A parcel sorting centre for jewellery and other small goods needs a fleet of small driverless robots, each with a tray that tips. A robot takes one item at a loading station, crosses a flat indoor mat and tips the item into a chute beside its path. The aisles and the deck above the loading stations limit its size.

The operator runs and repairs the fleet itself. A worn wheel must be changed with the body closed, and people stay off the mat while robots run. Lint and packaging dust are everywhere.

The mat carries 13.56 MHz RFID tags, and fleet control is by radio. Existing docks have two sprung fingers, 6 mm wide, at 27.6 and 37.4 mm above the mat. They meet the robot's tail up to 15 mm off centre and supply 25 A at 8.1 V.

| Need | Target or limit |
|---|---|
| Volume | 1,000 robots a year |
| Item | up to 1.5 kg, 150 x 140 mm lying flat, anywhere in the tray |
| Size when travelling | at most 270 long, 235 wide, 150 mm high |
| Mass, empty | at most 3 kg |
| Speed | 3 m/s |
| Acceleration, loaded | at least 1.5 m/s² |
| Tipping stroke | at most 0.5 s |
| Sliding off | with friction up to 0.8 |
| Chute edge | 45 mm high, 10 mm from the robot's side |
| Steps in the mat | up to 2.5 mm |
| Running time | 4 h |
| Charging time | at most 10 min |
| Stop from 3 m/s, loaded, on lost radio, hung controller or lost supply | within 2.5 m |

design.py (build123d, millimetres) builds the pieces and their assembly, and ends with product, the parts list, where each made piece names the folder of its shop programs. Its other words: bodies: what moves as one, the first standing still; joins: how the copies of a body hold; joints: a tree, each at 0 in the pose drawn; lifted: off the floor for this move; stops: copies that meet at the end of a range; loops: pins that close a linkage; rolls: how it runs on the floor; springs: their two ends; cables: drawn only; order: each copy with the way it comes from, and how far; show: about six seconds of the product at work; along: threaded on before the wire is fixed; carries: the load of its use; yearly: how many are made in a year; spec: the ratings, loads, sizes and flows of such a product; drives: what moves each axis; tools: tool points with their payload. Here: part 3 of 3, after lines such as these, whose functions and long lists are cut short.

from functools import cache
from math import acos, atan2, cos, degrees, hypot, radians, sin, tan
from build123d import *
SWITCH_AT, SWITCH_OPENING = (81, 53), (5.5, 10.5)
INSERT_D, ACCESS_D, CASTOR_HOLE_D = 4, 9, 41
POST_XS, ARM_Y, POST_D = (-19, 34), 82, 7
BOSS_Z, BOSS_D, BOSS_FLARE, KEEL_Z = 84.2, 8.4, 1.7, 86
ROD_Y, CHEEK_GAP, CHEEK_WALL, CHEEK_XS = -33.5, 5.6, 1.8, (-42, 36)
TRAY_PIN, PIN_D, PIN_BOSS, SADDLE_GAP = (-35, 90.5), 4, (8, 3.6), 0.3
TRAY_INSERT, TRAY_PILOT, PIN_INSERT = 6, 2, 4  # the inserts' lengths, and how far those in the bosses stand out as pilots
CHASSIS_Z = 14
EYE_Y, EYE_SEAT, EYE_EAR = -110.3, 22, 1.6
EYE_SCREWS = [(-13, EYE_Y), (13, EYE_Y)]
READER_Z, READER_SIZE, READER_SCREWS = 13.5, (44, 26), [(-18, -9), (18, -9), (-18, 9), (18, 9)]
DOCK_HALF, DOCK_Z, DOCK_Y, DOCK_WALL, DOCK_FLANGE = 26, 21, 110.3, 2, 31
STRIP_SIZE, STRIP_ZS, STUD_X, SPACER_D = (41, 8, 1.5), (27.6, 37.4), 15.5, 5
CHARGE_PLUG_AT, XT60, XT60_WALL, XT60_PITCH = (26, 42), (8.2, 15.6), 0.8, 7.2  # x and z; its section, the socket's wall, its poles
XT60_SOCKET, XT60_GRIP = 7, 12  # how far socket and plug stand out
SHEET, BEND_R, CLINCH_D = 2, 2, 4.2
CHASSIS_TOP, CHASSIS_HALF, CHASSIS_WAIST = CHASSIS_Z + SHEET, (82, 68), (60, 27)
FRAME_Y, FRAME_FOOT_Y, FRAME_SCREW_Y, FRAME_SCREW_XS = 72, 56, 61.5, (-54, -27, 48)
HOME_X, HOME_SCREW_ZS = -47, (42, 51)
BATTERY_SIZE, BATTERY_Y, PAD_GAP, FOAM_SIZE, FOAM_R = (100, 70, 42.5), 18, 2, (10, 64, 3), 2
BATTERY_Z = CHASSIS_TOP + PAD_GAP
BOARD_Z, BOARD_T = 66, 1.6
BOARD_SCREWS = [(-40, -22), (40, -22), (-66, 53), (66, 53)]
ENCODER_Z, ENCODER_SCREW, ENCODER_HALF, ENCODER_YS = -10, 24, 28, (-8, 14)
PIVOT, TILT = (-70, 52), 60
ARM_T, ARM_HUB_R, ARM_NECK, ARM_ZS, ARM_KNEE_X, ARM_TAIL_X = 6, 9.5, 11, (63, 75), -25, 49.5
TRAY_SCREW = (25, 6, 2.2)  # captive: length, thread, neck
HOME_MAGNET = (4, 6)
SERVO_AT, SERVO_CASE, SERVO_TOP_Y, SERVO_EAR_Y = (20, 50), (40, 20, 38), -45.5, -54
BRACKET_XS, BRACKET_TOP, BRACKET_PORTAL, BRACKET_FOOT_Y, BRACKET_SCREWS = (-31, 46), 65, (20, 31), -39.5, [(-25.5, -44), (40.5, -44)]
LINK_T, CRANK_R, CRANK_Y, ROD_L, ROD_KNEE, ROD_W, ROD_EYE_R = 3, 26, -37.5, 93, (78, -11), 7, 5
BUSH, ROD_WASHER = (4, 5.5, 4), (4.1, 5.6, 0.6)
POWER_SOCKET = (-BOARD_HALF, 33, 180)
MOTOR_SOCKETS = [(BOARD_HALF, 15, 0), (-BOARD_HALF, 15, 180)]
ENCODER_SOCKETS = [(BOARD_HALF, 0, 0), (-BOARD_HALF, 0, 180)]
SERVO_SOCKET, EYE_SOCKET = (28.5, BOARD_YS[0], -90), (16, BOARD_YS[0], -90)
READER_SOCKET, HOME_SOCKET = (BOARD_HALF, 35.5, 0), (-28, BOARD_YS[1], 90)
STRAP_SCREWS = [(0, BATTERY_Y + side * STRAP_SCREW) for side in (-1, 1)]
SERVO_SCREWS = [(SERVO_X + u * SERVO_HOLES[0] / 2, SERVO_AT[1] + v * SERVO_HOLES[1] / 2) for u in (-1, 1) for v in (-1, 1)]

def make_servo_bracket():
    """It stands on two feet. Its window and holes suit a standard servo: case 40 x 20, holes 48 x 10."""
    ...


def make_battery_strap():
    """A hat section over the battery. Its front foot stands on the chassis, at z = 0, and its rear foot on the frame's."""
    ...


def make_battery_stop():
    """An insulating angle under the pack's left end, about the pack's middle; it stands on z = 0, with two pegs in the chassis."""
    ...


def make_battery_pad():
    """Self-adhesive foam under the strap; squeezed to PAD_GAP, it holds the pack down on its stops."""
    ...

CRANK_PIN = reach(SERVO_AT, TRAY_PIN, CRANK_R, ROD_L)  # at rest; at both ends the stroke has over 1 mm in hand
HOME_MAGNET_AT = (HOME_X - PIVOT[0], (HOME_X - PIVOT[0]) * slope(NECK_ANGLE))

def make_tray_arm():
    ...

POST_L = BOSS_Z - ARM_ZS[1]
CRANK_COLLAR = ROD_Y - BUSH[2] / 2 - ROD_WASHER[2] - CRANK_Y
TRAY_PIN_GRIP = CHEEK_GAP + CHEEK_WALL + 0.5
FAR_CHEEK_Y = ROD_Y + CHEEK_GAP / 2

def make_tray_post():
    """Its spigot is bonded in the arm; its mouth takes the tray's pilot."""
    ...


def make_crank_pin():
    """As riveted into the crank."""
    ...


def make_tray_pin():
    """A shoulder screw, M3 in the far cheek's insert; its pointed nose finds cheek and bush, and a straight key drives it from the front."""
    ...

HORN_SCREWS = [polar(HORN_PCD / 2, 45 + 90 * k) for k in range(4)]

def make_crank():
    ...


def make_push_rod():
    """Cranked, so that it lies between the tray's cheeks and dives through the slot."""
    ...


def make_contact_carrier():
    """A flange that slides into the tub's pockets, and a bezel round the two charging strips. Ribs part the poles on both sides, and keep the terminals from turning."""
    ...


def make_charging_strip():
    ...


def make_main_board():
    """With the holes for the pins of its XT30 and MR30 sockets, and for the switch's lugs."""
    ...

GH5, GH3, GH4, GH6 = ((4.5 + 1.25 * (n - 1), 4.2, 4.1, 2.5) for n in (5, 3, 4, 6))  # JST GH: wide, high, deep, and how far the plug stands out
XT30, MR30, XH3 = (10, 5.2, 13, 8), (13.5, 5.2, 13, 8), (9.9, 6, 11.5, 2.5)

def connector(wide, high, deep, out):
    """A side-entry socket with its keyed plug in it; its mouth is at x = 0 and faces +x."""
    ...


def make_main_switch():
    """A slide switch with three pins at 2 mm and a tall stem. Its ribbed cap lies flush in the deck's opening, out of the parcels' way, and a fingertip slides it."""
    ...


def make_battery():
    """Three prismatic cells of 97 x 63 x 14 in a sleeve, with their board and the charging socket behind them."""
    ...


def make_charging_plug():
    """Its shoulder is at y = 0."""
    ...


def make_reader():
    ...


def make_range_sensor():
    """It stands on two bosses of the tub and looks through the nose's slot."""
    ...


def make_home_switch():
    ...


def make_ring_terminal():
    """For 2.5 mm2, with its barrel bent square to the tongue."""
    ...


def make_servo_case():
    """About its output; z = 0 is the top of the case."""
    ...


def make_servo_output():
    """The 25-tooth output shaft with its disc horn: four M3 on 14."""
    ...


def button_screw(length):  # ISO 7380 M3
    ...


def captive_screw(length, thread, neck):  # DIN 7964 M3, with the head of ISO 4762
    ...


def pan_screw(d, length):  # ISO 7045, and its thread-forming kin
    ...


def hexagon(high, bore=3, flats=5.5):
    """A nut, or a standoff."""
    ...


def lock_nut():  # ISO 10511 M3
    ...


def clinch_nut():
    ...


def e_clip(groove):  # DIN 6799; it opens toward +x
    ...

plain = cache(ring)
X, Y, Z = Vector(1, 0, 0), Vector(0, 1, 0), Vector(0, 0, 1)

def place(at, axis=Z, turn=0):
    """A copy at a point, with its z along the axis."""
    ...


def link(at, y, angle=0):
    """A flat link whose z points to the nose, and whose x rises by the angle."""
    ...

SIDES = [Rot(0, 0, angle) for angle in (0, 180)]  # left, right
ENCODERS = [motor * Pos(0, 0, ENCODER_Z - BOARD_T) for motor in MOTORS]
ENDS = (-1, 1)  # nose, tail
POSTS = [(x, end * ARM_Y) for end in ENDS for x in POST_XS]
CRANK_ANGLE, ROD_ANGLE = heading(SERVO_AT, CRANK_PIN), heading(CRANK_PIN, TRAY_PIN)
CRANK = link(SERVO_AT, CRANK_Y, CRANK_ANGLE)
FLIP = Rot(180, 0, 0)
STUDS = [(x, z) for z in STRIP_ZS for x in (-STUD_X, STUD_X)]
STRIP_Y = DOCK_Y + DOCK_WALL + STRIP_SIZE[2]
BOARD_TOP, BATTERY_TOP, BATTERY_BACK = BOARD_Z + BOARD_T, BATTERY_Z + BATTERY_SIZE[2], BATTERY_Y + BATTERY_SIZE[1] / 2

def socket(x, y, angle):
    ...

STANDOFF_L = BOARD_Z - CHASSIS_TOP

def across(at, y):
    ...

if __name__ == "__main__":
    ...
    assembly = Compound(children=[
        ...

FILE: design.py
        *[link(PIVOT, end * ARM_Y + ARM_T / 2) * make_tray_arm() for end in ENDS],  # Tray arm
        link(PIVOT, ARM_Y + ARM_T / 2) * Pos(*HOME_MAGNET_AT) * plain(0, HOME_MAGNET[0], 0, HOME_MAGNET[1]),  # Home magnet-1
        *[Pos(*at, BOSS_Z - POST_L) * make_tray_post() for at in POSTS],  # Tray post
        *[Pos(*at, BOSS_Z - TRAY_PILOT) * FLIP * plain(3, INSERT_D, -TRAY_INSERT, 0) for at in POSTS],  # Tray insert
        *[Pos(*at, ARM_ZS[0]) * FLIP * captive_screw(*TRAY_SCREW) for at in POSTS],  # Tray screw
        Location() * make_servo_bracket(),  # Servo bracket-1
        *[Pos(*at, CHASSIS_TOP + SHEET) * button_screw(6) for at in BRACKET_SCREWS],  # Bracket screw
        place(across(SERVO_AT, SERVO_TOP_Y), Y) * make_servo_case(),  # Servo case-1
        place(across(SERVO_AT, SERVO_TOP_Y), Y, -CRANK_ANGLE) * make_servo_output(),  # Servo output-1
        *[link(at, SERVO_EAR_Y - 2.5) * button_screw(10) for at in SERVO_SCREWS],  # Servo screw
        *[place(across(at, SERVO_EAR_Y + SHEET), Y, 30) * lock_nut() for at in SERVO_SCREWS],  # Servo nut
        CRANK * make_crank(),  # Crank-1
        *[CRANK * Pos(*at) * FLIP * button_screw(6) for at in HORN_SCREWS],  # Horn screw
        place(across(CRANK_PIN, CRANK_Y), Y) * make_crank_pin(),  # Crank pin-1
        link(CRANK_PIN, ROD_Y + LINK_T / 2, ROD_ANGLE) * make_push_rod(),  # Push rod-1
        *[place(across(at, ROD_Y - BUSH[2] / 2), Y) * plain(BUSH[0], BUSH[1], 0, BUSH[2]) for at in (CRANK_PIN, TRAY_PIN)],  # Rod bush
        place(across(CRANK_PIN, CRANK_Y + CRANK_COLLAR), Y) * plain(*ROD_WASHER[:2], 0, ROD_WASHER[2]),  # Rod washer-1
        place(across(CRANK_PIN, ROD_Y + BUSH[2] / 2 + 0.02), Y, 180) * e_clip(3.2),  # Rod clip-1
        place(across(TRAY_PIN, FAR_CHEEK_Y - TRAY_PIN_GRIP), Y) * make_tray_pin(),  # Tray pin-1
        place(across(TRAY_PIN, FAR_CHEEK_Y + PIN_INSERT), Y) * plain(3, INSERT_D, -PIN_INSERT, 0),  # Pin insert-1
        Pos(0, BATTERY_Y, BATTERY_Z) * make_battery(),  # Battery-1
        place(across(CHARGE_PLUG_AT, BATTERY_BACK + XT60_SOCKET)) * make_charging_plug(),  # Charging plug-1
        *[Pos(x, BATTERY_Y, BATTERY_TOP + PAD_GAP - FOAM_SIZE[2]) * make_battery_pad() for x in (-8, 8)],  # Battery pad
        Pos(0, BATTERY_Y, CHASSIS_TOP) * make_battery_strap(),  # Battery strap-1
        *[Pos(*at, CHASSIS_TOP + plies * SHEET) * button_screw(8) for plies, at in enumerate(STRAP_SCREWS, 1)],  # Strap screw
        *[Pos(0, BATTERY_Y, CHASSIS_TOP) * side * make_battery_stop() for side in SIDES],  # Battery stop
        Pos(0, 0, BOARD_Z) * make_main_board(),  # Main board-1
        *[Pos(*at, CHASSIS_TOP) * hexagon(STANDOFF_L) for at in BOARD_SCREWS],  # Board standoff
        *[Pos(*at, CHASSIS_Z) * FLIP * button_screw(8) for at in BOARD_SCREWS],  # Standoff screw
        *[Pos(*at, BOARD_TOP) * button_screw(6) for at in BOARD_SCREWS],  # Board screw
        Pos(*SWITCH_AT, BOARD_TOP) * make_main_switch(),  # Main switch-1
        socket(*POWER_SOCKET) * connector(*XT30),  # Battery plug-1
        *[socket(*at) * connector(*MR30) for at in MOTOR_SOCKETS],  # Motor plug
        *[socket(*at) * connector(*GH5) for at in ENCODER_SOCKETS],  # Encoder plug
        *[encoder * Location((0, ENCODER_YS[1], BOARD_T), 90) * connector(*GH5) for encoder in ENCODERS],  # Encoder plug
        socket(*SERVO_SOCKET) * connector(*XH3),  # Servo plug-1
        socket(*EYE_SOCKET) * connector(*GH4),  # Range plug-1
        socket(*READER_SOCKET) * connector(*GH6),  # Reader plug-1
        socket(*HOME_SOCKET) * connector(*GH3),  # Home plug-1
        Pos(0, 0, READER_Z) * make_reader(),  # RFID reader-1
        Location() * make_range_sensor(),  # Range sensor-1
        *[Pos(*at, z) * pan_screw(2.2, 6.5) for places, z in ((READER_SCREWS, READER_Z + 1.2), (EYE_SCREWS, EYE_SEAT + EYE_EAR)) for at in places],  # Sensor screw
        Pos(HOME_X, FRAME_Y, HOME_SCREW_ZS[0] - 4) * make_home_switch(),  # Home switch-1
        *[place((HOME_X, FRAME_Y - SHEET, z), -Y) * clinch_nut() for z in HOME_SCREW_ZS],  # Home nut
        *[place((HOME_X, FRAME_Y + 3, z), Y) * button_screw(8) for z in HOME_SCREW_ZS],  # Home screw
        Location() * make_contact_carrier(),  # Contact carrier-1
        *[link((0, z), STRIP_Y) * make_charging_strip() for z in STRIP_ZS],  # Charging strip
        *[link(at, STRIP_Y) * plain(0, 3, 0, 10) for at in STUDS],  # Contact stud
        *[link((STUD_X, z), DOCK_Y + DOCK_WALL) * plain(3.2, SPACER_D, 0, DOCK_WALL) for z in STRIP_ZS],  # Terminal spacer
        *[link((STUD_X, z), DOCK_Y) * make_ring_terminal() for z in STRIP_ZS],  # Ring terminal
        *[link(at, DOCK_Y - (0.8 if at[0] > 0 else 0), 30) * lock_nut() for at in STUDS],  # Contact nut
    ])
